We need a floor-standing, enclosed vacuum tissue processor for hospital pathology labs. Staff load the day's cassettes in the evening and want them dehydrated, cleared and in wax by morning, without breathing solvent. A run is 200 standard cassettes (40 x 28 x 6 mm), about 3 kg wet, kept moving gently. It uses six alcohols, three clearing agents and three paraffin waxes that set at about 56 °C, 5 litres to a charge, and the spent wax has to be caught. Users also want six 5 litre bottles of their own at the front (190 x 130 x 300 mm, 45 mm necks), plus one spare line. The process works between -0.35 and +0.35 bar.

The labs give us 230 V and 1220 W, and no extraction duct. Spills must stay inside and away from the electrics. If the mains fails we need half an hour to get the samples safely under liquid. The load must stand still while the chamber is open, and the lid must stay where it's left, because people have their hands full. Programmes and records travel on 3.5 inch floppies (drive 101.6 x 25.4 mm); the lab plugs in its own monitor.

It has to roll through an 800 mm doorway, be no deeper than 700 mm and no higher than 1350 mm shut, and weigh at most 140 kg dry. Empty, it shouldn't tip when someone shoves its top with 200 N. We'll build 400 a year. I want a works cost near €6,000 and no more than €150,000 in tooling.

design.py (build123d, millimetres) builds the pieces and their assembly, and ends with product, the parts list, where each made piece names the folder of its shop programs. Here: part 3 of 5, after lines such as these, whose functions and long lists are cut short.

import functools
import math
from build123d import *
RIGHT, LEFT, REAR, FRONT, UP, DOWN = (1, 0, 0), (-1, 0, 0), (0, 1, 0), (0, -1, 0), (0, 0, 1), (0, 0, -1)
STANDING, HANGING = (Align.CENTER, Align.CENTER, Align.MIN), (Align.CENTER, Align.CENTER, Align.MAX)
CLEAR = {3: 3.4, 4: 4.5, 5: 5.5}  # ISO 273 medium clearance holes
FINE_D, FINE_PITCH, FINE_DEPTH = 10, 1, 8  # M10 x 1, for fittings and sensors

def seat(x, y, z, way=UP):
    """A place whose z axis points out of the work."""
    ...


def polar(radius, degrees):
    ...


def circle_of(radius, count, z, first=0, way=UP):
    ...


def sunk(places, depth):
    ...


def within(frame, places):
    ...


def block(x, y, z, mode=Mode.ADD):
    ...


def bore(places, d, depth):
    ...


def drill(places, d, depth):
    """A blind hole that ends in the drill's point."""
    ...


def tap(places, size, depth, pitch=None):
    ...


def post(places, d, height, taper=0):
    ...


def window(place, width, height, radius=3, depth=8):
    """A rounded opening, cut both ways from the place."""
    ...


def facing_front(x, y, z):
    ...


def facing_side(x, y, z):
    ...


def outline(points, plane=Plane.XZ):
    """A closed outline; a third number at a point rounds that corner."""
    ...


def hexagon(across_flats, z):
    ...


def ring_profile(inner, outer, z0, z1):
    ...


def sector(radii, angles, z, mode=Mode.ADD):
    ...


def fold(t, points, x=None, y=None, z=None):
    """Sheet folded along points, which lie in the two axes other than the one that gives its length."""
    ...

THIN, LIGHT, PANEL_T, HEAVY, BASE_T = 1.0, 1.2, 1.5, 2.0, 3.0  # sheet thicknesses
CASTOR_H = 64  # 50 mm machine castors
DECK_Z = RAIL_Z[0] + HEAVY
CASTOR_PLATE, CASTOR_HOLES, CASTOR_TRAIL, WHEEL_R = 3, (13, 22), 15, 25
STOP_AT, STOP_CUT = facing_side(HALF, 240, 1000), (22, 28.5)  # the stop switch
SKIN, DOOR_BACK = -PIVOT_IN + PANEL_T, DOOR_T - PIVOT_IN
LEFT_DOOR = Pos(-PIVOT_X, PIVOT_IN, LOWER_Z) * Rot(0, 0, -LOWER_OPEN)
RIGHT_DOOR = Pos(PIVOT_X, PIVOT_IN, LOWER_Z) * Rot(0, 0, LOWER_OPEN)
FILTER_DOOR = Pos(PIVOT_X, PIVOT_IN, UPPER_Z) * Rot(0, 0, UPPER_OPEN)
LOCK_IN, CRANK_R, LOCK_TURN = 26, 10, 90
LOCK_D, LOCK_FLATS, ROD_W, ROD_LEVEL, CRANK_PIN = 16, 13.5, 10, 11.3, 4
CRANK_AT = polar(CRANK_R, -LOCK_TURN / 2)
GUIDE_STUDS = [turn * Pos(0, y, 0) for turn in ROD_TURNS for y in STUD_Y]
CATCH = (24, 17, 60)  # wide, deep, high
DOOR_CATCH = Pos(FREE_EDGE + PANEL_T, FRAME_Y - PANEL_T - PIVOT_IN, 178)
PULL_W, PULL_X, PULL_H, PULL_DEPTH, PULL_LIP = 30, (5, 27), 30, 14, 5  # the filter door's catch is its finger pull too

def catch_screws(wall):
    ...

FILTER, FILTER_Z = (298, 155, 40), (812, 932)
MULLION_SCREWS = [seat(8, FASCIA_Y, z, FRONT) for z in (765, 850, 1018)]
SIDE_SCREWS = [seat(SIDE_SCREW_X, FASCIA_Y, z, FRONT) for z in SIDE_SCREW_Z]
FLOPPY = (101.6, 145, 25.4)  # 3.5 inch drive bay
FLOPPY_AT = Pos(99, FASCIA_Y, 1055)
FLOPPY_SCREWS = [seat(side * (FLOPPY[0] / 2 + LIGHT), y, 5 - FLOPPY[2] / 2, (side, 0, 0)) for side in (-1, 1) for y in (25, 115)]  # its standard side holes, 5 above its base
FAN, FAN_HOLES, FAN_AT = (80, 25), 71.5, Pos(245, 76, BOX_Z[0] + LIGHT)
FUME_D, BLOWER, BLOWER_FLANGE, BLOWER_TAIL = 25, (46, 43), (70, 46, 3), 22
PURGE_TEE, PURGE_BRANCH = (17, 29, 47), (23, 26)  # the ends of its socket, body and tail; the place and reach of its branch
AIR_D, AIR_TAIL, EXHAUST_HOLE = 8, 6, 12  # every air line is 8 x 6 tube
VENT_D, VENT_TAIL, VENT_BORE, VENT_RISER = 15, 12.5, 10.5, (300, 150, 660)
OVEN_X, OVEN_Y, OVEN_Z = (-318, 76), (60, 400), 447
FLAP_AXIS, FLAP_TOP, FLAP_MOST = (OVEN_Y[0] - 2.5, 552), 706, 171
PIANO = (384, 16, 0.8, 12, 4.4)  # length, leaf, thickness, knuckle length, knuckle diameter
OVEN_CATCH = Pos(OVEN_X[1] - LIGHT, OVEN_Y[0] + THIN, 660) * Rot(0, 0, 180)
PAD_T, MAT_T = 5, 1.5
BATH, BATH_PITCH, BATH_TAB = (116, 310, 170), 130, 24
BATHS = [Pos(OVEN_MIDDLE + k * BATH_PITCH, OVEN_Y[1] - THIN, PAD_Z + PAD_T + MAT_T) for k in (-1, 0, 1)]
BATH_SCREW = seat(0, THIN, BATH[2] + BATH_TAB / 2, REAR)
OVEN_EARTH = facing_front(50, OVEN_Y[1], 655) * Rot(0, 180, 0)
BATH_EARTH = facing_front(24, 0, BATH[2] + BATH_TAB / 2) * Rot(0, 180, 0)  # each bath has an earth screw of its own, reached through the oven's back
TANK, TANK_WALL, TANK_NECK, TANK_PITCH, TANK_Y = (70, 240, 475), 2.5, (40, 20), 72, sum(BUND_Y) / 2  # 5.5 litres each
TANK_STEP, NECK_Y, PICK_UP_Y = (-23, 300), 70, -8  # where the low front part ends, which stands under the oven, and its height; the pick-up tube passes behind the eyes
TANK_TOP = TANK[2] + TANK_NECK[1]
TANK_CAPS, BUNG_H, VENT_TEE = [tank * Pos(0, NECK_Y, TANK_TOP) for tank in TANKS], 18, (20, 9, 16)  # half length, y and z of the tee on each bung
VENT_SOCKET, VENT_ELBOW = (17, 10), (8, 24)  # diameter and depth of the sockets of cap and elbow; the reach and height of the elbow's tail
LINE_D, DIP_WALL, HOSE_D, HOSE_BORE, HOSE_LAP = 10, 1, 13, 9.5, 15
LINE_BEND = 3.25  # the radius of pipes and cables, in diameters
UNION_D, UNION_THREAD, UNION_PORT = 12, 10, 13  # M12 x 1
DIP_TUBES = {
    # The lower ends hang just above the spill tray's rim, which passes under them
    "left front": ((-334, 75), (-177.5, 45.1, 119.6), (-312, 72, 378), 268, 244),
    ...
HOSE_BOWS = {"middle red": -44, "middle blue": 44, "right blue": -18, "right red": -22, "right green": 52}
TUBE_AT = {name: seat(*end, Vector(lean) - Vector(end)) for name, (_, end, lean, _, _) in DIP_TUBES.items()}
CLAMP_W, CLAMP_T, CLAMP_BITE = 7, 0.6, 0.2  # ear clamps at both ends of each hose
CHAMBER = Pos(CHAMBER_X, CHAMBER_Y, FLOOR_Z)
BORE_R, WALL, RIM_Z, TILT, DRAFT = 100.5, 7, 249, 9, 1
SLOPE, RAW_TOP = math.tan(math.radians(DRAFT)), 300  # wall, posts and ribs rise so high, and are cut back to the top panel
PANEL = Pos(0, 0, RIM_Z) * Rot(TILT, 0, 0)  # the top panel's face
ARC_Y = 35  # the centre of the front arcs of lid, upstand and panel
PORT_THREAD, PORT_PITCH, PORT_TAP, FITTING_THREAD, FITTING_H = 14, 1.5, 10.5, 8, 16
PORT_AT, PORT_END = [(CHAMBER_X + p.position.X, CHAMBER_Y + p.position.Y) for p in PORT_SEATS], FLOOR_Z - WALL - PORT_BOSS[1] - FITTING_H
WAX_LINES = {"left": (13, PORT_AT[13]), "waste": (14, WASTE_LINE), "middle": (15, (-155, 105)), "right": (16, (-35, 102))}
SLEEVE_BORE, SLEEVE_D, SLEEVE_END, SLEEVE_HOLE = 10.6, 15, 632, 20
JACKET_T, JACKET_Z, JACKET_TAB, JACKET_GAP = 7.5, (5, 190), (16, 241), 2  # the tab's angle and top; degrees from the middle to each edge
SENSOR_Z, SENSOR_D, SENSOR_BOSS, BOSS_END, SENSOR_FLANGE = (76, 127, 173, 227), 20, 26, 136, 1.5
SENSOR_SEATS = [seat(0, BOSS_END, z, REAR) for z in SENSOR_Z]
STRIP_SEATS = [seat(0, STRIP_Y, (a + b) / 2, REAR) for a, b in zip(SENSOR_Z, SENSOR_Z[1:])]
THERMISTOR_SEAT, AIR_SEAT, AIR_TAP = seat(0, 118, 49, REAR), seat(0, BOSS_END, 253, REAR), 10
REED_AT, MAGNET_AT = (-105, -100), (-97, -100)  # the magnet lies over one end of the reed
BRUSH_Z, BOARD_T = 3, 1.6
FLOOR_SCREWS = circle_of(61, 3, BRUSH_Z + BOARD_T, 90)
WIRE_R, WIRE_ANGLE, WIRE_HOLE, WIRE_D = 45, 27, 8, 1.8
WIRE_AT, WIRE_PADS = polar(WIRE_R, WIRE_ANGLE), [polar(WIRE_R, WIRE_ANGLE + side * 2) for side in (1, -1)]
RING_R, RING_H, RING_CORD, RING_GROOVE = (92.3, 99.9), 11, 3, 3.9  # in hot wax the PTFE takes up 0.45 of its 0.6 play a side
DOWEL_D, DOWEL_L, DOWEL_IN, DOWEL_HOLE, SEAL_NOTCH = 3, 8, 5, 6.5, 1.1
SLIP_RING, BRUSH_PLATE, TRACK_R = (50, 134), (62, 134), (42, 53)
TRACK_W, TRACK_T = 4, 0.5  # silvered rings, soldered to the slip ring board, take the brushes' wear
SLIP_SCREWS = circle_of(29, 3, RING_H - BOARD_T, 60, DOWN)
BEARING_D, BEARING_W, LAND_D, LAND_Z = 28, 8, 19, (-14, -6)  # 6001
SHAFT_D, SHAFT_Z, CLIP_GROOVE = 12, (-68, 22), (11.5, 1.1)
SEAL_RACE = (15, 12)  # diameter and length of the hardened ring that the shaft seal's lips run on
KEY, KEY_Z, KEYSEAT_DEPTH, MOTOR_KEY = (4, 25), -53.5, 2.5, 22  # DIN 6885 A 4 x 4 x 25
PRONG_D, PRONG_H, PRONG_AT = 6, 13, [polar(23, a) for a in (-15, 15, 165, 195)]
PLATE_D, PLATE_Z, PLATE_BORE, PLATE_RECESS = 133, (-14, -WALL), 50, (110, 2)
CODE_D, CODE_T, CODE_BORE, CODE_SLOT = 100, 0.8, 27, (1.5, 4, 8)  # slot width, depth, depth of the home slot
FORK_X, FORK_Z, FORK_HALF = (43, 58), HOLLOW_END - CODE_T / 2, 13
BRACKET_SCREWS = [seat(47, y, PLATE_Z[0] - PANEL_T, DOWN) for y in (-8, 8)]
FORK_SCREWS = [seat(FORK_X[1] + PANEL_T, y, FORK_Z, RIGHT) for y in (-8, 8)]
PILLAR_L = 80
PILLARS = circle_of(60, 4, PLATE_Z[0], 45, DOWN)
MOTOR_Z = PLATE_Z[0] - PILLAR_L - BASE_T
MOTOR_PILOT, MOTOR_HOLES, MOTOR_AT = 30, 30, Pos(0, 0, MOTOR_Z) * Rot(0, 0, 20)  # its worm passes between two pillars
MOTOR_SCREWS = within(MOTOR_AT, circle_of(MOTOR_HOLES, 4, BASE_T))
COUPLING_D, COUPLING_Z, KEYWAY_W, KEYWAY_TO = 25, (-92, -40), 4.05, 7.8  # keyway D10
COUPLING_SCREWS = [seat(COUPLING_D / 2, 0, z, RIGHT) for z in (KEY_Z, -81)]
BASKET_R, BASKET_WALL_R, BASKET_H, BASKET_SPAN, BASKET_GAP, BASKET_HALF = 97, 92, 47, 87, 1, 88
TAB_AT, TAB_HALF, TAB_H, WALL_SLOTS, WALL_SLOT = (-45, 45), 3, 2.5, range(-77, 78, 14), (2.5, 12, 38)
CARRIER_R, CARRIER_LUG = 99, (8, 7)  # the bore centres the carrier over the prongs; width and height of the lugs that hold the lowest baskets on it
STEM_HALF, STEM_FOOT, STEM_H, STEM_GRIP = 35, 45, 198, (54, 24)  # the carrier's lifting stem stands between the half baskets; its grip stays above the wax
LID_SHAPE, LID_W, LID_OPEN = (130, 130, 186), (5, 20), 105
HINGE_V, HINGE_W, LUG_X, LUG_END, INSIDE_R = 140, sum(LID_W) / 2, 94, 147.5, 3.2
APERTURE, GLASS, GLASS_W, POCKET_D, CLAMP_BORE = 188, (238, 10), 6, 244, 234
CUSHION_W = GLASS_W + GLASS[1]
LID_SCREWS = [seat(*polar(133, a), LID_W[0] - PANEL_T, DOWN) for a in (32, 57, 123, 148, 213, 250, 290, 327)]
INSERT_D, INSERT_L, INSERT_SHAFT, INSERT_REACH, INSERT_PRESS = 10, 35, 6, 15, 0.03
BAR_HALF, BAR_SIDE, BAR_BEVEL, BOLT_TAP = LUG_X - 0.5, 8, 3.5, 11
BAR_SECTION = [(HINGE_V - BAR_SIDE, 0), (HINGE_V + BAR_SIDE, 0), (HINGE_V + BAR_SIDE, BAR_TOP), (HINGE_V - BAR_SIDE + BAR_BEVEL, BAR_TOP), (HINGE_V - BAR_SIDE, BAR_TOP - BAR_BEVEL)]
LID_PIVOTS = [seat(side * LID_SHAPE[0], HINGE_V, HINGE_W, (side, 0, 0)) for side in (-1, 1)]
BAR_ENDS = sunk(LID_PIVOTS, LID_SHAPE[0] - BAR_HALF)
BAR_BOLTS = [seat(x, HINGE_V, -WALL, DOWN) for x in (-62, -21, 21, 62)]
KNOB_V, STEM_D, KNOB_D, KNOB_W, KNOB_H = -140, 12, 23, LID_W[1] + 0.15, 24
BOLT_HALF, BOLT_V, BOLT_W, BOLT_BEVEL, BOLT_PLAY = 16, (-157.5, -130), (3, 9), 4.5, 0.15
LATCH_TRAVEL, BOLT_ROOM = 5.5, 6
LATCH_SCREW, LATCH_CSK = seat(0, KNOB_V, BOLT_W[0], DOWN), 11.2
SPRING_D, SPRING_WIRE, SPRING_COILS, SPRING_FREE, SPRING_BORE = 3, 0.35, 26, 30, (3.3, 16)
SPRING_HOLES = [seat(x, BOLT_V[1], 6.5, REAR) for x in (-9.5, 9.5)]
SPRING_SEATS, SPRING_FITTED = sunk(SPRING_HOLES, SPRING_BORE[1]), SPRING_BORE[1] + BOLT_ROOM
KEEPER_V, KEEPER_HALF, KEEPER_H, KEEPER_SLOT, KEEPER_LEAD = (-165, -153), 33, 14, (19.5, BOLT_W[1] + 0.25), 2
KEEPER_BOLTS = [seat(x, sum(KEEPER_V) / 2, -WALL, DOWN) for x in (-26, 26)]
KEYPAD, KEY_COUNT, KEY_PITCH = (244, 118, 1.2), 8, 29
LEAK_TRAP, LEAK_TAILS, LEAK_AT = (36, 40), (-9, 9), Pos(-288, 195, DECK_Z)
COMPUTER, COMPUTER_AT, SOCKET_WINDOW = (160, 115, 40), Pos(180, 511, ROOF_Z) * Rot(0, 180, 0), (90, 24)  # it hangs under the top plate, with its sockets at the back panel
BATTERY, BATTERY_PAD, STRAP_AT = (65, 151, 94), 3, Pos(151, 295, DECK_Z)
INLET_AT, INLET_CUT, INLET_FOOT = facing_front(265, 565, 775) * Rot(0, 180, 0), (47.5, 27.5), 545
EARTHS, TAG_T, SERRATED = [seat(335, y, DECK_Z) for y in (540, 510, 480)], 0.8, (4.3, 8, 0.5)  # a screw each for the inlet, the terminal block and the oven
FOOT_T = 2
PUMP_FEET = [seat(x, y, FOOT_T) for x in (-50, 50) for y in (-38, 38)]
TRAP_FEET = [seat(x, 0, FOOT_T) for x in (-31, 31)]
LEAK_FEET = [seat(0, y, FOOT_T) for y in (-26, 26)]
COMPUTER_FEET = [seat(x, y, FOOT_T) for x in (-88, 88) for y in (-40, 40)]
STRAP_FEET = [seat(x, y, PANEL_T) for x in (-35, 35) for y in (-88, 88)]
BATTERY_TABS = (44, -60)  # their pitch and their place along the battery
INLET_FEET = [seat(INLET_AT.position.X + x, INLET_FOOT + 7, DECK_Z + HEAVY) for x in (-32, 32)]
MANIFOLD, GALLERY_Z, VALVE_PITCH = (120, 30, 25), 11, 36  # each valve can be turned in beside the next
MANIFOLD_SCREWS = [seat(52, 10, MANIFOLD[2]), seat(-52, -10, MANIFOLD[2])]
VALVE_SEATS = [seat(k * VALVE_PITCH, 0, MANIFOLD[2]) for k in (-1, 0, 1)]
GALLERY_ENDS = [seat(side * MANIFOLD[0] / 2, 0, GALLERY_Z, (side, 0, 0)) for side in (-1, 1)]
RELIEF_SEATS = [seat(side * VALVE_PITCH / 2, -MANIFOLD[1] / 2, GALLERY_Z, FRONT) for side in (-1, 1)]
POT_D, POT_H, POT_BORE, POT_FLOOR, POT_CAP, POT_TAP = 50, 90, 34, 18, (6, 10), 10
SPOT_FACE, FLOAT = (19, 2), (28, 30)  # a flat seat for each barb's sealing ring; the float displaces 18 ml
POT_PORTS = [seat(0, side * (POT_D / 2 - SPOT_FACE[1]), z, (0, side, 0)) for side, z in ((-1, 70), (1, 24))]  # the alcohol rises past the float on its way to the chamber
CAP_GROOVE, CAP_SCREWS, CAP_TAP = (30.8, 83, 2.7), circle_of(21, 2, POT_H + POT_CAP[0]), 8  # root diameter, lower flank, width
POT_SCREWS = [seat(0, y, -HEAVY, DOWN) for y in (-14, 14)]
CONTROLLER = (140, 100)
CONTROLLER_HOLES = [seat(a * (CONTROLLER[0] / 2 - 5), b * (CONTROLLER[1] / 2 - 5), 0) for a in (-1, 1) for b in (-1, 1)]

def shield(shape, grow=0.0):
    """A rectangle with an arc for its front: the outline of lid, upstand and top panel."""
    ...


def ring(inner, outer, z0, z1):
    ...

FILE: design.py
def make_sensor_bracket():
    top, leg = PLATE_Z[0] - PANEL_T / 2, FORK_X[1] + PANEL_T / 2
    with BuildPart() as bracket:
        fold(PANEL_T, [(42, top), (leg, top), (leg, FORK_Z - 8)], y=(-FORK_HALF, FORK_HALF))
        bore(BRACKET_SCREWS + FORK_SCREWS, CLEAR[3], PANEL_T)
    return bracket.part


def make_motor_plate():
    with BuildPart() as plate:
        revolve(outline(ring_profile(MOTOR_PILOT + 0.3, PLATE_D + 3, MOTOR_Z, MOTOR_Z + BASE_T)), Axis.Z)
        bore(MOTOR_SCREWS + sunk(PILLARS, -PILLAR_L - BASE_T), CLEAR[5], BASE_T)
    return plate.part


COUPLING_BORE = SHAFT_D + 0.02


def make_coupling():
    with BuildPart() as coupling:
        revolve(outline(ring_profile(COUPLING_BORE, COUPLING_D, *COUPLING_Z)), Axis.Z)
        block((0, KEYWAY_TO), (-KEYWAY_W / 2, KEYWAY_W / 2), COUPLING_Z, Mode.SUBTRACT)
        bore(COUPLING_SCREWS, 4, 6)
    return coupling.part


# ---------------------------------------------------------------- baskets

def tab_slots(turns, z):
    for turn in turns:
        for angle in TAB_AT:
            sector((BASKET_WALL_R - 1, BASKET_WALL_R + 2), (turn + angle - TAB_HALF - 0.5, turn + angle + TAB_HALF + 0.5), z, Mode.SUBTRACT)


def make_basket_floor():
    start, pitch = BASKET_GAP + 2 * THIN, 14
    with BuildPart() as floor:
        with BuildSketch():
            Circle(BASKET_R)
            with Locations((start, 0)):
                Rectangle(BASKET_R, 2 * BASKET_R, align=(Align.MIN, Align.CENTER), mode=Mode.INTERSECT)
            grid = [(12 + i * pitch, j * pitch) for i in range(6) for j in range(-6, 7)]
            with Locations(*[p for p in grid if math.hypot(*p) < BASKET_WALL_R - 8 and min(math.dist(p, q) for q in PRONG_AT) > 11]):
                Circle(4, mode=Mode.SUBTRACT)
            with Locations(*PRONG_AT[:2]):
                Circle(PRONG_D / 2 + 1, mode=Mode.SUBTRACT)
        extrude(amount=THIN)
        tab_slots([0], (0, THIN))
        fold(THIN, [(start + THIN, THIN / 2), (BASKET_GAP + THIN / 2, THIN / 2), (BASKET_GAP + THIN / 2, BASKET_H)], y=(-BASKET_HALF, BASKET_HALF))
        with BuildSketch(Plane.YZ):
            with Locations((0, 25)), GridLocations(16, 0, 10, 1):
                SlotOverall(26, 8, rotation=90)
        extrude(amount=start, mode=Mode.SUBTRACT)
    return floor.part


def make_basket_wall():
    radii, through = (BASKET_WALL_R, BASKET_WALL_R + THIN), (BASKET_WALL_R - 1, BASKET_WALL_R + 2)
    with BuildPart() as wall:
        sector(radii, (-BASKET_SPAN, BASKET_SPAN), (THIN, BASKET_H))
        for angle in TAB_AT:  # tabs key the layer above, and notches clear those of the layer below
            sector(radii, (angle - TAB_HALF, angle + TAB_HALF), (BASKET_H, BASKET_H + TAB_H))
            sector(through, (angle - TAB_HALF - 1, angle + TAB_HALF + 1), (0, CARRIER_LUG[1] + 0.5), Mode.SUBTRACT)
        for angle in WALL_SLOTS:
            sector(through, (angle - WALL_SLOT[0], angle + WALL_SLOT[0]), WALL_SLOT[1:], Mode.SUBTRACT)
    return wall.part


def basket_disc(radius):
    with BuildSketch(mode=Mode.PRIVATE) as disc:
        Circle(radius)
        with PolarLocations(70, 12):
            Circle(12, mode=Mode.SUBTRACT)
        with PolarLocations(41, 8, 22.5):
            Circle(10, mode=Mode.SUBTRACT)
        with Locations(*PRONG_AT):
            Circle(PRONG_D / 2 + 0.25, mode=Mode.SUBTRACT)
        Rectangle(2 * BASKET_GAP, 2 * STEM_HALF + 1, mode=Mode.SUBTRACT)
    return disc.sketch


def make_basket_plate():
    """The cover on the stack."""
    with BuildPart() as plate:
        extrude(basket_disc(BASKET_R), PANEL_T)
        tab_slots([0, 180], (0, PANEL_T))
    return plate.part


def make_basket_carrier():
    (width, height), upright = CARRIER_LUG, BASKET_WALL_R + THIN
    root, turns = upright - 2.5 * PANEL_T, [Rot(0, 0, turn + angle) for turn in (0, 180) for angle in TAB_AT]
    with BuildPart(mode=Mode.PRIVATE) as lug:
        fold(PANEL_T, [(root, PANEL_T / 2), (upright, PANEL_T / 2), (upright, PANEL_T + height)], y=(-width / 2, width / 2))
    with BuildPart() as carrier:
        extrude(basket_disc(CARRIER_R), PANEL_T)
        with Locations(*[turn * Pos(root, 0, 0) for turn in turns]):
            Box(CARRIER_R, width + 2 * PANEL_T, PANEL_T, align=(Align.MIN, Align.CENTER, Align.MIN), mode=Mode.SUBTRACT)
        with Locations(*turns):
            add(lug.part)
    return carrier.part


def make_lifting_stem():
    """Its tongue ends short in the carrier's slot, and is welded from below and dressed flush."""
    half = [(STEM_HALF, 0.5 - PANEL_T), (STEM_HALF, 0), (STEM_FOOT, 0), (STEM_FOOT, 4), (STEM_HALF, 30), (STEM_HALF, STEM_H, 12)]
    with BuildPart() as stem:
        extrude(outline(half + [(-y, *rest) for y, *rest in half[::-1]], Plane.YZ), PANEL_T / 2, both=True)
        window(facing_side(0, 0, STEM_H - 10 - STEM_GRIP[1] / 2), *STEM_GRIP, 8)
    return stem.part


# ---------------------------------------------------------------- lid

def lid_outline():
    half, rear, radius = LID_SHAPE
    corner = ARC_Y - math.sqrt(radius ** 2 - half ** 2)
    with BuildSketch(mode=Mode.PRIVATE) as sketch:
        with BuildLine():
            Polyline((half, corner), (half, LUG_END), (LUG_X, LUG_END), (LUG_X, rear), (-LUG_X, rear), (-LUG_X, LUG_END), (-half, LUG_END), (-half, corner))
            ThreePointArc((-half, corner), (0, ARC_Y - radius), (half, corner))
        make_face()
        front, roots, ends = sketch.vertices().group_by(Axis.Y)
        fillet(front, 6)
        fillet(sketch.vertices().group_by(Axis.Y)[-1], 1.5)
        inset = (INSIDE_R - 0.2) / math.sqrt(2)
        with Locations(*[(side * (LUG_X - inset), rear + inset) for side in (-1, 1)]):  # reliefs for the hinge bar's corners
            Circle(INSIDE_R, mode=Mode.SUBTRACT)
    return sketch.sketch


def bolt_outline(grow=0.0, room=0.0):
    """The latch bolt from above; grown, its way in the lid."""
    half, front, back = BOLT_HALF + grow, BOLT_V[0] - room, BOLT_V[1] + room
    return outline([(-half, back, INSIDE_R), (-half, front), (half, front), (half, back, INSIDE_R)], Plane.XY)


def stem_slot():
    """Its ends stop the latch."""
    with BuildSketch(mode=Mode.PRIVATE) as slot:
        with Locations((0, KNOB_V + LATCH_TRAVEL / 2)):
            SlotOverall(STEM_D + LATCH_TRAVEL, STEM_D + 0.6, rotation=90)
    return slot.sketch


LID_TAP = 8
MAGNET, MAGNET_HOLE, MAGNET_SEAT = (10, 5), 10.1, seat(*MAGNET_AT, LID_W[0], DOWN)


def make_lid_frame():
    with BuildPart() as frame:
        extrude(Pos(0, 0, LID_W[0]) * lid_outline(), LID_W[1] - LID_W[0], dir=UP)
        bore([seat(0, 0, LID_W[1])], APERTURE, LID_W[1])
        bore([seat(0, 0, CUSHION_W + THIN)], POCKET_D, LID_W[1])
        extrude(bolt_outline(BOLT_PLAY, BOLT_ROOM), BOLT_W[1], dir=UP, mode=Mode.SUBTRACT)
        extrude(stem_slot(), LID_W[1], dir=UP, mode=Mode.SUBTRACT)
        tap(sunk(LID_SCREWS, PANEL_T), 5, LID_TAP)
        bore([MAGNET_SEAT], MAGNET_HOLE, MAGNET[1])
        bore(LID_PIVOTS, INSERT_D - INSERT_PRESS, LID_SHAPE[0] - LUG_X + 1)
    return frame.part


def make_clamp_plate():
    with BuildPart() as plate:
        extrude(Pos(0, 0, LID_W[0] - PANEL_T) * shield(LID_SHAPE, -2), PANEL_T, dir=UP)
        bore([seat(0, 0, LID_W[0])], CLAMP_BORE, PANEL_T)
        extrude(bolt_outline(1, BOLT_ROOM + 0.5), LID_W[0], dir=UP, mode=Mode.SUBTRACT)
        bore(LID_SCREWS, CLEAR[5], PANEL_T)
    return plate.part


# The gasket, as moulded: pressure shuts its inner lip and vacuum its outer; under vacuum the glass rests on the heel between them.
GASKET_R, GASKET_SQUEEZE, HALF_FOOT = 114, 0.25, [(0.9, 0.2), (1.8, 2.2), (4.9, -1.5), (5.5, -1.1), (2.7, 3.2)]
GASKET = [(GASKET_R - HALF_FOOT[-1][0], GLASS_W), *[(GASKET_R - r, w) for r, w in HALF_FOOT[::-1]], *[(GASKET_R + r, w) for r, w in HALF_FOOT], (GASKET_R + HALF_FOOT[-1][0], LID_W[0]),
          (POCKET_D / 2 + GASKET_SQUEEZE, LID_W[0]), (POCKET_D / 2 + GASKET_SQUEEZE, CUSHION_W - 3), (GLASS[0] / 2 - GASKET_SQUEEZE, CUSHION_W - 3), (GLASS[0] / 2 - GASKET_SQUEEZE, GLASS_W)]


def make_lid_gasket():
    with BuildPart() as gasket:
        revolve(outline(GASKET), Axis.Z)
    return gasket.part


def make_glass_cushion():
    return ring(GLASS[0] - 18, POCKET_D - 1, CUSHION_W, CUSHION_W + THIN)


def make_hinge_bar():
    with BuildPart() as bar:
        extrude(outline(BAR_SECTION, Plane.YZ), BAR_HALF, both=True)
        drill(BAR_ENDS, INSERT_SHAFT - INSERT_PRESS, INSERT_REACH + 2)
        tap(sunk(BAR_BOLTS, WALL), 5, BOLT_TAP)
    return bar.part


KNOB_TAP = 12
LATCH_KNOB = [(0, BOLT_W[1]), (STEM_D / 2, BOLT_W[1]), (STEM_D / 2, KNOB_W), (KNOB_D / 2, KNOB_W), (KNOB_D / 2, KNOB_W + KNOB_H, 10), (0, KNOB_W + KNOB_H)]

def make_latch_knob():
    with BuildPart() as knob:
        revolve(outline(LATCH_KNOB), Axis.Z)
        tap([seat(0, 0, BOLT_W[1], DOWN)], 5, KNOB_TAP)
    return knob.part


def make_latch_bolt():
    with BuildPart() as bolt:
        extrude(Pos(0, 0, BOLT_W[0]) * bolt_outline(), BOLT_W[1] - BOLT_W[0], dir=UP)
        chamfer(bolt.faces().sort_by(Axis.Y)[0].edges().sort_by(Axis.Z)[0], BOLT_BEVEL)
        with Locations(LATCH_SCREW):
            CounterSinkHole(CLEAR[5] / 2, LATCH_CSK / 2, BOLT_W[1], 90)
        drill(SPRING_HOLES, *SPRING_BORE)
    return bolt.part


def make_latch_spring():
    return ring(SPRING_D - 2 * SPRING_WIRE, SPRING_D, 0, SPRING_FITTED)


def make_keeper():  # its feet are bedded in sealant, as is the hinge bar
    with BuildPart() as keeper:
        block((-KEEPER_HALF, KEEPER_HALF), KEEPER_V, (0, KEEPER_H))
        chamfer(keeper.edges().filter_by(Axis.X).group_by(Axis.Z)[-1].sort_by(Axis.Y)[-1], KEEPER_LEAD)  # the bolt's heel lands on this
        block((-KEEPER_SLOT[0], KEEPER_SLOT[0]), KEEPER_V, (0, KEEPER_SLOT[1]), Mode.SUBTRACT)
        bore(sunk(KEEPER_BOLTS, WALL), 5, KEEPER_H)
    return keeper.part


# ---------------------------------------------------------------- on the deck

def make_air_manifold():
    length, width, height = MANIFOLD
    with BuildPart() as manifold:
        Box(length, width, height, align=STANDING)
        bore(GALLERY_ENDS, FINE_D - FINE_PITCH, length)
        bore(VALVE_SEATS, FINE_D - FINE_PITCH, height - GALLERY_Z)
        bore(RELIEF_SEATS, FINE_D - FINE_PITCH, width / 2)
        bore([*GALLERY_ENDS, *VALVE_SEATS, *RELIEF_SEATS], FINE_D, FINE_DEPTH)
        bore(MANIFOLD_SCREWS, CLEAR[4], height)
    return manifold.part


HYDROMETER_POT = [(0, 0), (POT_D / 2, 0), (POT_D / 2, POT_H), (POT_BORE / 2 + 0.8, POT_H), (POT_BORE / 2, POT_H - 0.8), (POT_BORE / 2, POT_FLOOR), (0, POT_FLOOR)]
HYDROMETER_CAP = [(5, POT_H - POT_CAP[1]), (POT_BORE / 2 - 0.6, POT_H - POT_CAP[1]), (POT_BORE / 2 - 0.1, POT_H - POT_CAP[1] + 1), (POT_BORE / 2 - 0.1, POT_H), (POT_D / 2, POT_H), (POT_D / 2, POT_H + POT_CAP[0]), (5, POT_H + POT_CAP[0])]


def make_hydrometer_pot():
    with BuildPart() as pot:
        revolve(outline(HYDROMETER_POT), Axis.Z)
        bore(sunk(POT_PORTS, -SPOT_FACE[1]), *SPOT_FACE)
        bore(POT_PORTS, FINE_D, (POT_D - POT_BORE) / 2)
        tap(sunk(POT_SCREWS, HEAVY), 4, POT_TAP)
        tap(sunk(CAP_SCREWS, POT_CAP[0]), 3, CAP_TAP)
    return pot.part


def make_hydrometer_cap():
    with BuildPart() as cap:
        revolve(outline(HYDROMETER_CAP), Axis.Z)
        revolve(outline(ring_profile(CAP_GROOVE[0], POT_BORE, CAP_GROOVE[1], sum(CAP_GROOVE[1:]))), Axis.Z, mode=Mode.SUBTRACT)
        bore(CAP_SCREWS, CLEAR[3], POT_CAP[0])
    return cap.part


def make_battery_strap():
    foot, wall, top = PANEL_T / 2, BATTERY[1] / 2 + 0.4 + PANEL_T / 2, BATTERY[2] + BATTERY_PAD + PANEL_T / 2
    lip = BATTERY[0] + 0.4 + PANEL_T / 2
    with BuildPart() as strap:
        fold(PANEL_T, [(-96, foot), (-wall, foot), (-wall, top), (wall, top), (wall, foot), (96, foot)], x=(2 - BATTERY[0], BATTERY[0] - 2))
        fold(PANEL_T, [(-lip, top - 14), (-lip, top), (lip, top), (lip, top - 14)], y=(-30, 30))
        with Locations((0, BATTERY_TABS[1], top)), GridLocations(BATTERY[0], 0, 2, 1):
            Box(BATTERY_TABS[0] + 10, 14, 2 * PANEL_T, mode=Mode.SUBTRACT)
        bore(STRAP_FEET, CLEAR[4] + 0.5, PANEL_T)
    return strap.part


def make_battery_pad():
    """Foam, a third thicker than the room under the strap."""
    with BuildPart() as pad:
        Box(2 * BATTERY[0] - 10, 80, BATTERY_PAD + 1, align=STANDING)
    return pad.part


def make_inlet_bracket():
    x, y, z = INLET_AT.position
    with BuildPart() as bracket:
        fold(HEAVY, [(INLET_FOOT - 1, DECK_Z + HEAVY / 2), (y - HEAVY / 2, DECK_Z + HEAVY / 2), (y - HEAVY / 2, z + 28)], x=(x - 45, x + 45))
        window(INLET_AT, *INLET_CUT, 0.5)
        bore(INLET_FEET, CLEAR[4], HEAVY)
    return bracket.part


def make_controller_board():
    with BuildPart() as board:
        with BuildSketch():
            RectangleRounded(*CONTROLLER, 3)
        extrude(amount=BOARD_T)
        bore(sunk(CONTROLLER_HOLES, -BOARD_T), 3.2, BOARD_T)
    return board.part


def make_slip_ring_board():
    with BuildPart() as board:
        revolve(outline(ring_profile(*SLIP_RING, 0, BOARD_T)), Axis.Z)
        bore([seat(p.position.X, p.position.Y, BOARD_T) for p in SLIP_SCREWS], 3.2, BOARD_T)
    return board.part


def track(r):
    return ring(2 * r - TRACK_W, 2 * r + TRACK_W, 0, TRACK_T)


def make_inner_track():
    return track(TRACK_R[0])


def make_outer_track():
    return track(TRACK_R[1])


def make_brush_plate():
    with BuildPart() as board:
        revolve(outline(ring_profile(*BRUSH_PLATE, 0, BOARD_T)), Axis.Z)
        bore(sunk(FLOOR_SCREWS, BRUSH_Z), 4.3, BOARD_T)
    return board.part


# ---------------------------------------------------------------- bought parts, modelled simply

BUTTON_HEAD, KEY_SIZE = {3: (5.7, 1.65), 4: (7.6, 2.2), 5: (9.5, 2.75)}, {3: 2, 4: 2.5, 5: 3}


def shank(d, length):
    return [(0, -length), (d / 2 - 0.12 * d, -length), (d / 2, 0.12 * d - length)]


def screw(profile, socket, top, depth):
    with BuildPart() as part:
        revolve(outline(profile), Axis.Z)
        extrude(hexagon(socket, top), -depth, mode=Mode.SUBTRACT)
    return part.part


def make_button_screw(d, length):  # ISO 7380
    across, high = BUTTON_HEAD[d]
    head = [(d / 2, 0), (across / 2, 0), (across / 2, 0.15 * high), (0.455 * across, 0.4 * high), (0.35 * across, 0.76 * high), (0.2 * across, high), (0, high)]
    return screw(shank(d, length) + head, KEY_SIZE[d], high, 0.55 * high)


def make_cap_screw(d, length):  # ISO 4762
    across = 1.5 * d + 1
    return screw(shank(d, length) + [(d / 2, 0), (across / 2, 0), (across / 2, 0.9 * d), (0.45 * across, d), (0, d)], d - 1, d, 0.55 * d)


def make_countersunk_screw(d, length):  # ISO 10642
    return screw(shank(d, length) + [(d / 2, -0.62 * d), (1.12 * d, 0), (0, 0)], KEY_SIZE[d], 0, 0.42 * d)


def make_set_screw(length):  # ISO 4026 M4
    return screw(shank(4, length) + [(2, 0), (0, 0)], 2, 0, 2)


SHOULDER_THREAD = 9.5


def make_shoulder_screw(length):  # 6 mm shoulder on M5; the shoulder seats at z = 0
    return screw(shank(5, SHOULDER_THREAD) + [(2.5, 0), (2.99, 0), (2.99, length), (5, length), (5, length + 4.5), (0, length + 4.5)], 3, length + 4.5, 2.4)


def make_tapping_screw(d, length):
    with BuildPart() as part:
        revolve(outline([(0, -length), (0.1 * d, -length), (d / 2, 0.8 * d - length), (d / 2, 0), (0.95 * d, 0), (0.95 * d, 0.45 * d), (0.64 * d, 0.8 * d), (0, 0.8 * d)]), Axis.Z)
        with Locations((0, 0, 0.8 * d)), PolarLocations(0, 2, angular_range=180):
            Box(d, 0.2 * d, 0.8 * d, mode=Mode.SUBTRACT)
    return part.part


def turned(profile):
    with BuildPart() as part:
        revolve(outline(profile), Axis.Z)
    return part.part


def make_clinch_nut(d, hole, across):
    return turned([(d / 2, -0.9), (hole / 2, -0.9), (hole / 2, 0), (across / 2, 0), (across / 2, d / 2), (d / 2, d / 2)])


def make_clinch_stud(d, length):
    return turned([(0, 0), (d / 2, 0), (d / 2, length - 0.12 * d), (0.38 * d, length), (0, length)])


def make_nut(d, across, high):  # ISO 4032 and ISO 4035
    corner, bevel = across / math.sqrt(3), 0.06 * across
    with BuildPart() as nut:
        revolve(outline([(d / 2, 0), (across / 2, 0), (corner, bevel), (corner, high - bevel), (across / 2, high), (d / 2, high)]), Axis.Z)
        extrude(hexagon(across, 0), high, mode=Mode.INTERSECT)
    return nut.part


def make_grommet(hole, inside, panel=HEAVY):  # with a tapered lip
    lip = [(hole / 2, 0), (hole / 2, -panel), (hole / 2 + 0.7, -panel), (hole / 2 - 0.5, -panel - 2.5)]
    return turned([(inside / 2, 2), (hole / 2 + 2.5, 2, 1), (hole / 2 + 2.5, 0), *lip, (inside / 2, -panel - 2.5)])


def make_edging(width, height, radius):
    """Edge trim round an opening; its lips are left out."""
    with BuildPart() as edging:
        with BuildSketch():
            RectangleRounded(width, height, radius)
            RectangleRounded(width - 3, height - 3, radius - 1.5, mode=Mode.SUBTRACT)
        extrude(amount=2.5, both=True)
    return edging.part


def make_ear_clamp(inside):
    with BuildPart() as clamp:
        revolve(outline(ring_profile(2 * inside, 2 * (inside + CLAMP_T), -CLAMP_W / 2, CLAMP_W / 2)), Axis.Z)
        block((-2, 2), (inside + 0.1, inside + 3), (-CLAMP_W / 2, CLAMP_W / 2))  # the pinched ear
    return clamp.part


def make_rod(d, length):
    return turned([(0, 0), (d / 2, 0), (d / 2, length), (0, length)])


def make_dowel():  # ISO 2338
    r, lead = DOWEL_D / 2, 0.1 * DOWEL_D
    return turned([(0, 0), (r - lead, 0), (r, lead), (r, DOWEL_L - lead), (r - lead, DOWEL_L), (0, DOWEL_L)])


def make_torque_housing():
    r, shaft = INSERT_D / 2, INSERT_SHAFT / 2 + 0.02
    return turned([(0, 0), (r, 0), (r, 0.5 - INSERT_L), (r - 0.5, -INSERT_L), (shaft, -INSERT_L), (shaft, -2), (0, -2)])


def make_torque_shaft():
    r, tip = INSERT_SHAFT / 2, BAR_HALF - LID_SHAPE[0] - INSERT_REACH
    return turned([(0, -2.1), (r, -2.1), (r, tip + 0.5), (r - 0.5, tip), (0, tip)])


def make_o_ring(inside, cord):
    with BuildPart() as part:
        Torus((inside + cord) / 2, cord / 2)
    return part.part


def make_circlip():  # DIN 471 12 x 1
    with BuildPart() as clip:
        sector((CLIP_GROOVE[0] / 2, 7.6), (12, 348), (0, 1))
    return clip.part


def make_key():
    with BuildPart() as key:
        with BuildSketch(Plane.YZ):
            SlotOverall(KEY[1], KEY[0], rotation=90)
        extrude(amount=KEY[0])
    return key.part


def make_seal_race():
    return ring(SHAFT_D + 0.03, SEAL_RACE[0], 0, SEAL_RACE[1])


def make_shaft_seal():  # 15 x 28 x 7, with one sprung lip for pressure and one, opposed, for vacuum
    shaft, bore_r = SEAL_RACE[0] / 2, BEARING_D / 2
    lower = [(shaft + 1.2, 3), (shaft, 1.5), (shaft, 0.5), (shaft + 2.2, 0.5), (shaft + 2.2, 2.7), (bore_r - 1.5, 2.7), (bore_r - 1.5, 0), (bore_r, 0)]
    return turned(lower + [(r, 7 - z) for r, z in lower[::-1]])


def make_wire_seal():
    with BuildPart() as seal:
        post([seat(*WIRE_AT, PLATE_Z[0])], WIRE_HOLE + 0.7, -PLATE_Z[0])
        bore([seat(*pad, 0) for pad in WIRE_PADS], WIRE_D, -PLATE_Z[0])
    return seal.part


def make_pillar(across, thread, length, stud):
    """A hexagon standoff from z = 0 to length, with a male end below and a female end on top."""
    with BuildPart() as pillar:
        extrude(hexagon(across, 0), length)
        post([seat(0, 0, 0, DOWN)], thread, stud)
        bore([seat(0, 0, length)], thread, min(2.4 * thread, 0.7 * length))
    return pillar.part


def make_castor():
    along, across = CASTOR_HOLES
    with BuildPart() as castor:
        block((-along - 7, along + 7), (-across - 7, across + 7), (-CASTOR_PLATE, 0))
        fillet(castor.edges().filter_by(Axis.Z), 6)
        bore([seat(a * along, b * across, 0) for a in (-1, 1) for b in (-1, 1)], CLEAR[5], CASTOR_PLATE)
        post([seat(0, 0, -CASTOR_PLATE, DOWN)], 38, 9)
        for side in (-1, 1):
            cheek = [(14, -10), (-17, -10), (-CASTOR_TRAIL - 8, WHEEL_R - CASTOR_H - 6), (-CASTOR_TRAIL + 6, WHEEL_R - CASTOR_H - 6)]
            extrude(Pos(0, side * 12, 0) * outline(cheek), 2.5, dir=(0, side, 0))
        block((-46, -12), (-12, 12), (-12, -10))  # the brake's pedal
        post([seat(-CASTOR_TRAIL, -15.5, WHEEL_R - CASTOR_H, REAR)], 8, 31)
    return castor.part


def make_castor_wheel():
    with BuildPart() as wheel:
        with Locations(seat(-CASTOR_TRAIL, 0, WHEEL_R - CASTOR_H, REAR)):
            Cylinder(WHEEL_R, 22)
            Cylinder(4.1, 22, mode=Mode.SUBTRACT)
        fillet(wheel.edges().filter_by(GeomType.CIRCLE).group_by(SortBy.RADIUS)[-1], 3)
    return wheel.part


GEARBOX, MOTOR_CAN, CAN_AT = (80, 34), (56, 100), seat(28, 72, -20, REAR)


def make_gear_motor():
    with BuildPart() as motor:
        post([seat(0, 0, 0, DOWN)], *GEARBOX)
        post([CAN_AT * Rot(180, 0, 0)], 36, 100)  # the worm's housing
        post([CAN_AT], *MOTOR_CAN)
        post([Pos()], MOTOR_PILOT, 2)
        bore([seat(0, 0, 2)], SHAFT_D + 0.06, 22)
        bore(circle_of(MOTOR_HOLES, 4, 0), 5, 12)
    return motor.part


def make_gear_motor_shaft():
    top = SHAFT_Z[0] - 1 - MOTOR_Z
    with BuildPart() as shaft:
        post([seat(0, 0, -19.9)], SHAFT_D, top + 19.9)
        block((0, SHAFT_D / 2 + KEY[0] - KEYSEAT_DEPTH), (-KEY[0] / 2, KEY[0] / 2), (top - 1 - MOTOR_KEY, top - 1))
    return shaft.part


def make_valve_fork():
    with BuildPart() as fork:
        block(FORK_X, (-FORK_HALF + 1, FORK_HALF - 1), (FORK_Z - 6, FORK_Z + 6))
        block((FORK_X[0], CODE_D / 2 + 1.5), (-FORK_HALF, FORK_HALF), (FORK_Z - 2, FORK_Z + 2), Mode.SUBTRACT)
        bore(sunk(FORK_SCREWS, PANEL_T), 3, 6)
    return fork.part


def make_level_sensor():
    return turned([(0, -30), (SENSOR_D / 2 - 1, -30), (SENSOR_D / 2, -29), (SENSOR_D / 2, 0), (SENSOR_D / 2 + 2, 0),
                   (SENSOR_D / 2 + 2, SENSOR_FLANGE), (4, SENSOR_FLANGE), (4, 6), (0, 6)])


HEXAGON_H, TAIL_L, VALVE_BODY, VALVE_PORT = 7, 12, (20, 46), (15, 22)  # height of a valve's side port, and its reach


def make_screw_in(across, high, thread=7):
    """A fitting or sensor on an M10 x 1 thread, with a hexagon to tighten it by."""
    with BuildPart() as part:
        post([seat(0, 0, 0, DOWN)], FINE_D, thread)
        extrude(hexagon(14, 0), HEXAGON_H)
        post([seat(0, 0, HEXAGON_H)], across, high)
    return part.part


def make_barb(tail):
    with BuildPart() as barb:
        add(make_screw_in(tail, TAIL_L))
        bore([seat(0, 0, HEXAGON_H + TAIL_L)], tail - 2, 30)
    return barb.part


def make_tailed_valve(across, high):
    with BuildPart() as valve:
        add(make_screw_in(across, high))
        post([seat(0, 0, HEXAGON_H + high)], AIR_TAIL, TAIL_L)
    return valve.part


def make_solenoid_valve():
    """Its side port is joined to the top one at rest, and to the stem when it pulls."""
    with BuildPart() as valve:
        add(make_tailed_valve(*VALVE_BODY))
        post([seat(0, 0, VALVE_PORT[0], FRONT)], AIR_TAIL, VALVE_PORT[1])
    return valve.part


def make_float_switch():
    """It screws into the cap from below."""
    with BuildPart() as switch:
        add(make_screw_in(6, 44, sum(POT_CAP)))
        post([seat(0, 0, HEXAGON_H + 8)], *FLOAT)
    return switch.part


def make_push_in(thread, across, tube):
    with BuildPart() as fitting:
        post([seat(0, 0, 0, DOWN)], thread, FITTING_THREAD)
        extrude(hexagon(across, 0), HEXAGON_H)
        post([Pos()], tube + 5, FITTING_H)
        bore([seat(0, 0, FITTING_H)], tube, FITTING_H - 2)
        bore([Pos(0, 0, 2)], tube - 2, FITTING_THREAD + 2)
    return fitting.part


def wax_way(name):
    """The corners of a wax line, from its fitting to the end of its heater."""
    port, drop = WAX_LINES[name]
    jog = [(*PORT_AT[port], PORT_END - 25), (*drop, DECK_Z + 32)] if drop != PORT_AT[port] else []
    return [(*PORT_AT[port], PORT_END), *jog, (*drop, SLEEVE_END)]


def make_line_heater(name):
    corners = wax_way(name)
    with BuildPart() as sleeve:
        with BuildLine():
            FilletPolyline(*corners, radius=LINE_BEND * LINE_D) if len(corners) > 2 else Line(*corners)
        with BuildSketch(Plane(corners[0], z_dir=DOWN)):
            Circle(SLEEVE_D / 2)
            Circle(SLEEVE_BORE / 2, mode=Mode.SUBTRACT)
        sweep()
    return sleeve.part


def make_wall_heater(side):
    """Half a jacket, cut out round the bosses at the rear."""
    foot, top, first = JACKET_Z[0], JACKET_TAB[1], JACKET_GAP - side * 90
    low, high = (BORE_R + WALL + z * SLOPE for z in (foot, top))
    start = Plane(x_dir=(*polar(1, first), 0), z_dir=(*polar(1, first - 90), 0), origin=(0, 0, 0))
    with BuildPart() as heater:
        revolve(outline([(low, foot), (low + JACKET_T, foot), (high + JACKET_T, top), (high, top)], start), Axis.Z, 180 - 2 * JACKET_GAP)
        sector((BORE_R, BOSS_END), (90 + JACKET_TAB[0], 450 - JACKET_TAB[0]), (JACKET_Z[1], top), Mode.SUBTRACT)
        for places, d in ((SENSOR_SEATS, SENSOR_BOSS + 3), (STRIP_SEATS, 12), ([THERMISTOR_SEAT], 20)):
            bore(places, d, BOSS_END - BORE_R)
    return heater.part


def make_union():
    with BuildPart() as union:
        post([Pos()], 16, UNION_PORT + 8)
        post([seat(0, 0, UNION_PORT, RIGHT)], 15, 14)
        post([seat(0, 0, 0, DOWN)], UNION_D, UNION_THREAD)
        post([seat(0, 0, 0, DOWN)], LINE_D, UNION_THREAD + HOSE_LAP)
        bore([seat(0, 0, UNION_PORT + 3)], 7, 50)
        bore([seat(14, 0, UNION_PORT, RIGHT)], LINE_D, 12)
    return union.part


def hose_path(name):
    (x, y), _, _, length, _ = DIP_TUBES[name]
    tube, top = TUBE_AT[name], Vector(x, y, DECK_Z - UNION_THREAD)
    way = -tube.z_axis.direction
    mouth, end = (tube * Pos(0, 0, length + 3)).position, (tube * Pos(0, 0, length - HOSE_LAP)).position
    start = Vector(x, y, mouth.Z + 110) if x < 0 else top - Vector(0, 0, HOSE_LAP + 5)
    bow = [(start + mouth) / 2 + Vector(0, HOSE_BOWS[name], 0)] if name in HOSE_BOWS else []
    tangents = [Vector(DOWN), *[(mouth - start).normalized() for _ in bow], way]
    return Wire([Edge.make_line(top, start), Edge.make_spline([start, *bow, mouth], tangents, scale=False), Edge.make_line(mouth, end)])


def make_hose(name):
    path = hose_path(name)
    with BuildPart() as hose:
        with BuildSketch(Plane(path @ 0, z_dir=DOWN)):
            Circle(HOSE_D / 2)
            Circle(HOSE_BORE / 2, mode=Mode.SUBTRACT)
        sweep(path=path)
    return hose.part


def make_tank_cap():
    """A bung with its pick-up tube, and a tee for the vent line."""
    neck, (half, y, z) = TANK_NECK[0] / 2 - TANK_WALL + 0.8, VENT_TEE
    with BuildPart() as cap:
        revolve(outline([(0, -12), (neck - 1.5, -12), (neck, -9), (neck, 0), (neck + 5, 0), (neck + 5, 6), (0, 6)]), Axis.Z)
        post([seat(0, PICK_UP_Y, 0, DOWN)], LINE_D, TANK_TOP - 12)
        post([seat(0, PICK_UP_Y, 0)], 14, BUNG_H)
        post([seat(0, y, 0)], 14, z + 8)
        post([seat(-half, y, z, RIGHT)], VENT_TAIL, 2 * half)
        bore([seat(0, PICK_UP_Y, BUNG_H)], LINE_D - 2 * DIP_WALL, TANK_TOP + BUNG_H)
        bore([seat(0, y, z)], VENT_BORE - 0.5, z + 12)
        bore([seat(half, y, z, RIGHT)], VENT_BORE, 2 * half)
    return cap.part


def make_vent_cap():
    """From the end of the tail that it shuts."""
    (d, depth), grip = VENT_SOCKET, VENT_TAIL - 0.5
    return turned([(0, 0), (grip / 2, 0), (grip / 2, -depth), (d / 2, -depth), (d / 2, 2.5, 2), (0, 2.5)])


def make_vent_elbow():
    (d, depth), (reach, height) = VENT_SOCKET, VENT_ELBOW
    with BuildPart() as elbow:
        post([seat(-depth, 0, 0, RIGHT)], d, depth + reach)
        post([seat(reach, 0, -d / 2 - 1)], d - 1, d + 2)
        post([seat(reach, 0, 0)], VENT_TAIL, height)
        bore([seat(-depth, 0, 0, LEFT)], VENT_TAIL - 0.5, depth)
        bore([seat(0, 0, 0, LEFT)], VENT_BORE - 0.5, reach)
        bore([seat(reach, 0, height)], VENT_BORE, height + VENT_BORE / 2 + 0.5)
    return elbow.part


def make_heater_mat():
    with BuildPart() as mat:
        block((-52, 52), (8 - BATH[1], -8), (-MAT_T, 0))
        block((-12, 12), (-9, 11), (-MAT_T, 0))
        block((-12, 12), (3, 11), (0, 5))
    return mat.part


def make_piano_leaf(moving):
    length, leaf, t, knuckle, d = PIANO
    side, face = 1 if moving else -1, OVEN_Y[0] - FLAP_AXIS[0]
    starts = [-length / 2 + k * knuckle + 0.2 for k in range(moving, length // knuckle, 2)]
    with BuildPart() as part:
        block((-length / 2, length / 2), (face - t, face), (side * (d / 2 + 0.4), side * leaf))
        post([seat(x, 0, 0, RIGHT) for x in starts], d, knuckle - 0.4)
        with Locations(*[(x, face - 0.3 - t / 2, side * d / 3) for x in starts]):
            Box(knuckle - 0.4, t, 0.6 * d, align=(Align.MIN, Align.CENTER, Align.CENTER))
        if moving:
            bore([seat(length / 2, 0, 0, RIGHT)], 2.1, length)
        else:
            post([seat(-length / 2, 0, 0, RIGHT)], 2, length)
    return part.part


def make_catch():
    with BuildPart() as catch:
        block((0, CATCH[0]), (-CATCH[1], 0), (-CATCH[2] / 2, CATCH[2] / 2))
        fillet(catch.edges().filter_by(Axis.Y), 2)
        for z in (-14, 14):  # the pole pieces
            window(facing_front(CATCH[0] / 2, 0, z), 12, 18, 1, 1)
        bore(catch_screws(0), 3, 7)
    return catch.part


def make_pull_catch():
    """The same catch in a wider body, which is hollow toward the door's skin."""
    skin = SKIN - DOOR_CATCH.position.Y
    with BuildPart() as catch:
        add(make_catch())
        block((CATCH[0] - 4, PULL_W), (-CATCH[1], 0), (-CATCH[2] / 2, CATCH[2] / 2))
        block((PULL_X[0] - 3, PULL_W), (skin, -CATCH[1]), (-PULL_H / 2 - 3, PULL_H / 2 + 3))
        block(PULL_X, (skin, skin + PULL_DEPTH), (-PULL_H / 2, PULL_H / 2), Mode.SUBTRACT)
    return catch.part


LOCK_L, CRANK_Z = 8.6, (8.9, ROD_LEVEL - 0.2)


def make_lock_barrel():
    with BuildPart() as barrel:
        with BuildSketch():
            Circle(LOCK_D / 2)
            Rectangle(LOCK_FLATS, 2 * LOCK_D, mode=Mode.INTERSECT)
        extrude(amount=LOCK_L)
        post([seat(0, 0, 0, DOWN)], 21, 2, 20)
        bore([seat(0, 0, LOCK_L)], 10.1, LOCK_L + 2)
    return barrel.part


def make_lock_plug():  # its wing knob throws the rods and is the door's pull
    with BuildPart() as plug:
        block((-3.5, 3.5), (-19, 19), (-17.2, -5))
        fillet(plug.edges().filter_by(Axis.X), 4)
        post([seat(0, 0, -2.2, DOWN)], 19, 15, 4)
        post([seat(0, 0, -2.2)], 10, CRANK_Z[0] + 2.2)
        block((-0.8, 0.8), (-3, 3), (-18, -6), Mode.SUBTRACT)
        bore([seat(0, 0, CRANK_Z[0])], 4, 3.5)
    return plug.part


def make_lock_crank():
    with BuildPart() as crank:
        post([seat(0, 0, CRANK_Z[0])], 2 * CRANK_R + 8, CRANK_Z[1] - CRANK_Z[0])
        post([seat(0, 0, CRANK_Z[0], DOWN)], 4, 3.5)
        post([seat(side * CRANK_AT[0], side * CRANK_AT[1], CRANK_Z[1]) for side in (-1, 1)], CRANK_PIN, 3.2)
    return crank.part


def make_lock_nut():
    with BuildPart() as nut:
        extrude(hexagon(19, PANEL_T), 2.5)
        bore([seat(0, 0, LOCK_L)], LOCK_D, LOCK_L)
    return nut.part


def make_spare_key():
    with BuildPart() as key:
        with BuildSketch():
            Circle(11)
            with Locations((0, -20)):
                Rectangle(7, 28)
            with Locations((0, 5)):
                Circle(2.5, mode=Mode.SUBTRACT)
        extrude(amount=2)
    return key.part


FILTER_RIM, FILTER_BED = 9, 3


def make_filter_frame():
    width, depth, height = FILTER
    with BuildPart() as frame:
        block((-width / 2, width / 2), (0, depth), (0, height))
        block((FILTER_RIM - width / 2, width / 2 - FILTER_RIM), (FILTER_RIM, depth - FILTER_RIM), (0, height), Mode.SUBTRACT)
    return frame.part


def make_filter_bed():
    width, depth, height = FILTER
    with BuildPart() as bed:
        block((FILTER_RIM - width / 2, width / 2 - FILTER_RIM), (FILTER_RIM, depth - FILTER_RIM), (FILTER_BED, height - 1))
    return bed.part


def make_floppy_drive():
    width, depth, height = FLOPPY
    with BuildPart() as drive:
        block((-width / 2, width / 2), (-1, depth), (-height / 2, height / 2))
        block((-46, 46), (-1, 6), (2, 6.5), Mode.SUBTRACT)
        block((24, 38), (-4, 0), (-8, -3))
        bore(sunk(FLOPPY_SCREWS, LIGHT), 3, 7)
    return drive.part


def make_fan():
    with BuildPart() as fan:
        with BuildSketch():
            RectangleRounded(FAN[0], FAN[0], 4)
            Circle(FAN[0] / 2 - 2, mode=Mode.SUBTRACT)
            with GridLocations(FAN_HOLES, FAN_HOLES, 2, 2):
                Circle(CLEAR[4] / 2, mode=Mode.SUBTRACT)
        extrude(amount=FAN[1])
        post([seat(0, 0, 2)], 32, FAN[1] - 2)
        with Locations((0, 0, FAN[1] - 1.5)), PolarLocations(27, 4):
            Box(24, 4, 3)
        with Locations((0, 0, 11)), PolarLocations(25, 7):
            Box(23, 1.2, 16, rotation=(40, 0, 0))
    return fan.part


def make_blower(body, flange, feet, tail):
    with BuildPart() as blower:
        with BuildSketch():
            RectangleRounded(*flange[:2], 6)
        extrude(amount=flange[2])
        post([Pos()], *body)
        post([seat(0, 0, body[1])], tail, BLOWER_TAIL)
        bore([seat(0, 0, body[1] + BLOWER_TAIL)], tail - 3, body[1] + BLOWER_TAIL)
        bore(feet, CLEAR[4], flange[2])
    return blower.part


def make_purge_tee():
    (socket, body, end), (at, reach), tail = PURGE_TEE, PURGE_BRANCH, (FUME_D - 3) / 2
    with BuildPart() as tee:
        revolve(outline([(tail - 0.25, 0), (tail + 3, 0), (tail + 3, body), (tail, body), (tail, end), (tail - 1.5, end), (tail - 1.5, socket), (tail - 0.25, socket)]), Axis.Z)
        post([seat(0, tail, at, REAR)], AIR_TAIL, reach - tail)
        bore([seat(0, reach, at, REAR)], AIR_TAIL - 1.5, reach)
    return tee.part


def make_keypad():
    with BuildPart() as pad:
        with BuildSketch():
            RectangleRounded(*KEYPAD[:2], 5)
        extrude(amount=KEYPAD[2])
        with BuildSketch(Plane.XY.offset(KEYPAD[2])):
            with Locations((0, 12)), GridLocations(KEY_PITCH, 0, KEY_COUNT, 1):
                RectangleRounded(22, 36, 5)
            with Locations((-3 * KEY_PITCH / 2, -34)), GridLocations(KEY_PITCH / 2, 0, KEY_COUNT, 1):
                Circle(3)
        extrude(amount=1.5)
    return pad.part


def make_cased(size, foot, feet):
    """A boxed unit on a foot plate."""
    with BuildPart() as unit:
        Box(*foot, FOOT_T, align=STANDING)
        Box(*size, align=STANDING)
        bore(feet, CLEAR[4], FOOT_T)
    return unit.part


def make_air_pump():
    with BuildPart() as pump:
        add(make_cased((50, 60, 78), (116, 90), PUMP_FEET))
        post([seat(-25, 0, 36, LEFT)], 52, 38)
        post([seat(0, 0, 78)], 56, 18)
        post([seat(20, y, 87, RIGHT) for y in (-12, 12)], AIR_TAIL, 22)
    return pump.part


def make_vapour_trap():
    with BuildPart() as trap:
        add(make_cased((20, 20, 6), (74, 24), TRAP_FEET))
        post([seat(0, 0, FOOT_T)], 46, 100)
        post([seat(x, 0, 100) for x in (-12, 12)], AIR_TAIL, 16)
    return trap.part


def make_leak_trap():
    with BuildPart() as trap:
        add(make_cased((20, 20, 6), (20, 64), LEAK_FEET))
        post([seat(0, 0, FOOT_T)], LEAK_TRAP[0], LEAK_TRAP[1] - FOOT_T)
        post([seat(0, y, LEAK_TRAP[1]) for y in LEAK_TAILS], AIR_TAIL, TAIL_L)
    return trap.part


def make_battery():
    with BuildPart() as battery:
        Box(*BATTERY, align=STANDING)
        chamfer(battery.edges().group_by(Axis.Z)[-1], 1.5)
        with Locations((0, BATTERY_TABS[1], BATTERY[2])), GridLocations(BATTERY_TABS[0], 0, 2, 1):
            Box(5, 8, 6, align=STANDING)
    return battery.part


def make_inlet():  # IEC 60320 C14
    width, height = INLET_CUT
    with BuildPart() as inlet:
        block((-width / 2 - 2, width / 2 + 2), (-height / 2 - 2, height / 2 + 2), (0, 3))
        block((0.2 - width / 2, width / 2 - 0.2), (0.2 - height / 2, height / 2 - 0.2), (-26, 0))
        block((-12, 12), (-height / 2 - 0.4, height / 2 + 0.4), (-HEAVY - 2, -HEAVY))
        block((-21, 3), (-9, 9), (-14, 3), Mode.SUBTRACT)
        block((10, 21), (-9, 9), (3, 6))
    return inlet.part


def make_stop_switch():
    width, height = STOP_CUT
    with BuildPart() as switch:
        block((-width / 2 - 1.5, width / 2 + 1.5), (-height / 2 - 1.25, height / 2 + 1.25), (0, 2))
        block((0.15 - width / 2, width / 2 - 0.15), (0.15 - height / 2, height / 2 - 0.15), (-22, 0))
        block((-6, 6), (-height / 2 - 0.4, height / 2 + 0.4), (-PANEL_T - 2, -PANEL_T))
        extrude(outline([(-11, 2), (11, 2), (11, 8), (0, 4.5), (-11, 3)], Plane.YZ), 9, both=True)
    return switch.part


def make_computer():
    with BuildPart() as computer:
        add(make_cased(COMPUTER, (COMPUTER[0] + 32, COMPUTER[1]), COMPUTER_FEET))
        for x, width in ((-20, 31), (22, 20)):  # sockets for the screen and the remote alarm
            window(facing_front(x, COMPUTER[1] / 2, COMPUTER[2] / 2), width, 12, 2, 5)
    return computer.part


def make_earth_washer():  # drawn flat
    return ring(*SERRATED[:2], 0, SERRATED[2])


def make_earth_tag():
    with BuildPart() as tag:
        post([Pos()], 9, TAG_T)
        block((-16, 0), (-2.5, 2.5), (0, TAG_T))
        block((-20, -10), (-2.5, 2.5), (0, 5))
        bore([seat(0, 0, TAG_T)], 4.3, 1)
    return tag.part


def make_boxed(*size):
    with BuildPart() as unit:
        Box(*size, align=STANDING)
    return unit.part


def make_brush():
    high = RING_H - BOARD_T - TRACK_T - BRUSH_Z - BOARD_T
    return turned([(0, 0), (2.5, 0), (2.5, high - 1.8), (1.5, high - 1.8), (1.5, high, 1), (0, high)])


# ---------------------------------------------------------------- where the copies stand

ON_PANEL = CHAMBER * PANEL
DOORS = [LEFT_DOOR, RIGHT_DOOR, FILTER_DOOR]

ROD_STUDS = within(RIGHT_DOOR, GUIDE_STUDS)
CRADLES = [FLOPPY_AT, FLOPPY_AT * Rot(0, 180, 0)]
FASCIA_SCREWS = MULLION_SCREWS + SIDE_SCREWS
CATCHES = [FILTER_DOOR * DOOR_CATCH, OVEN_CATCH]
BATH_SCREWS, BATH_EARTHS = ([bath * place for bath in BATHS] for place in (BATH_SCREW, BATH_EARTH))
EARTH_TAGS = [*EARTHS, OVEN_EARTH, *BATH_EARTHS]
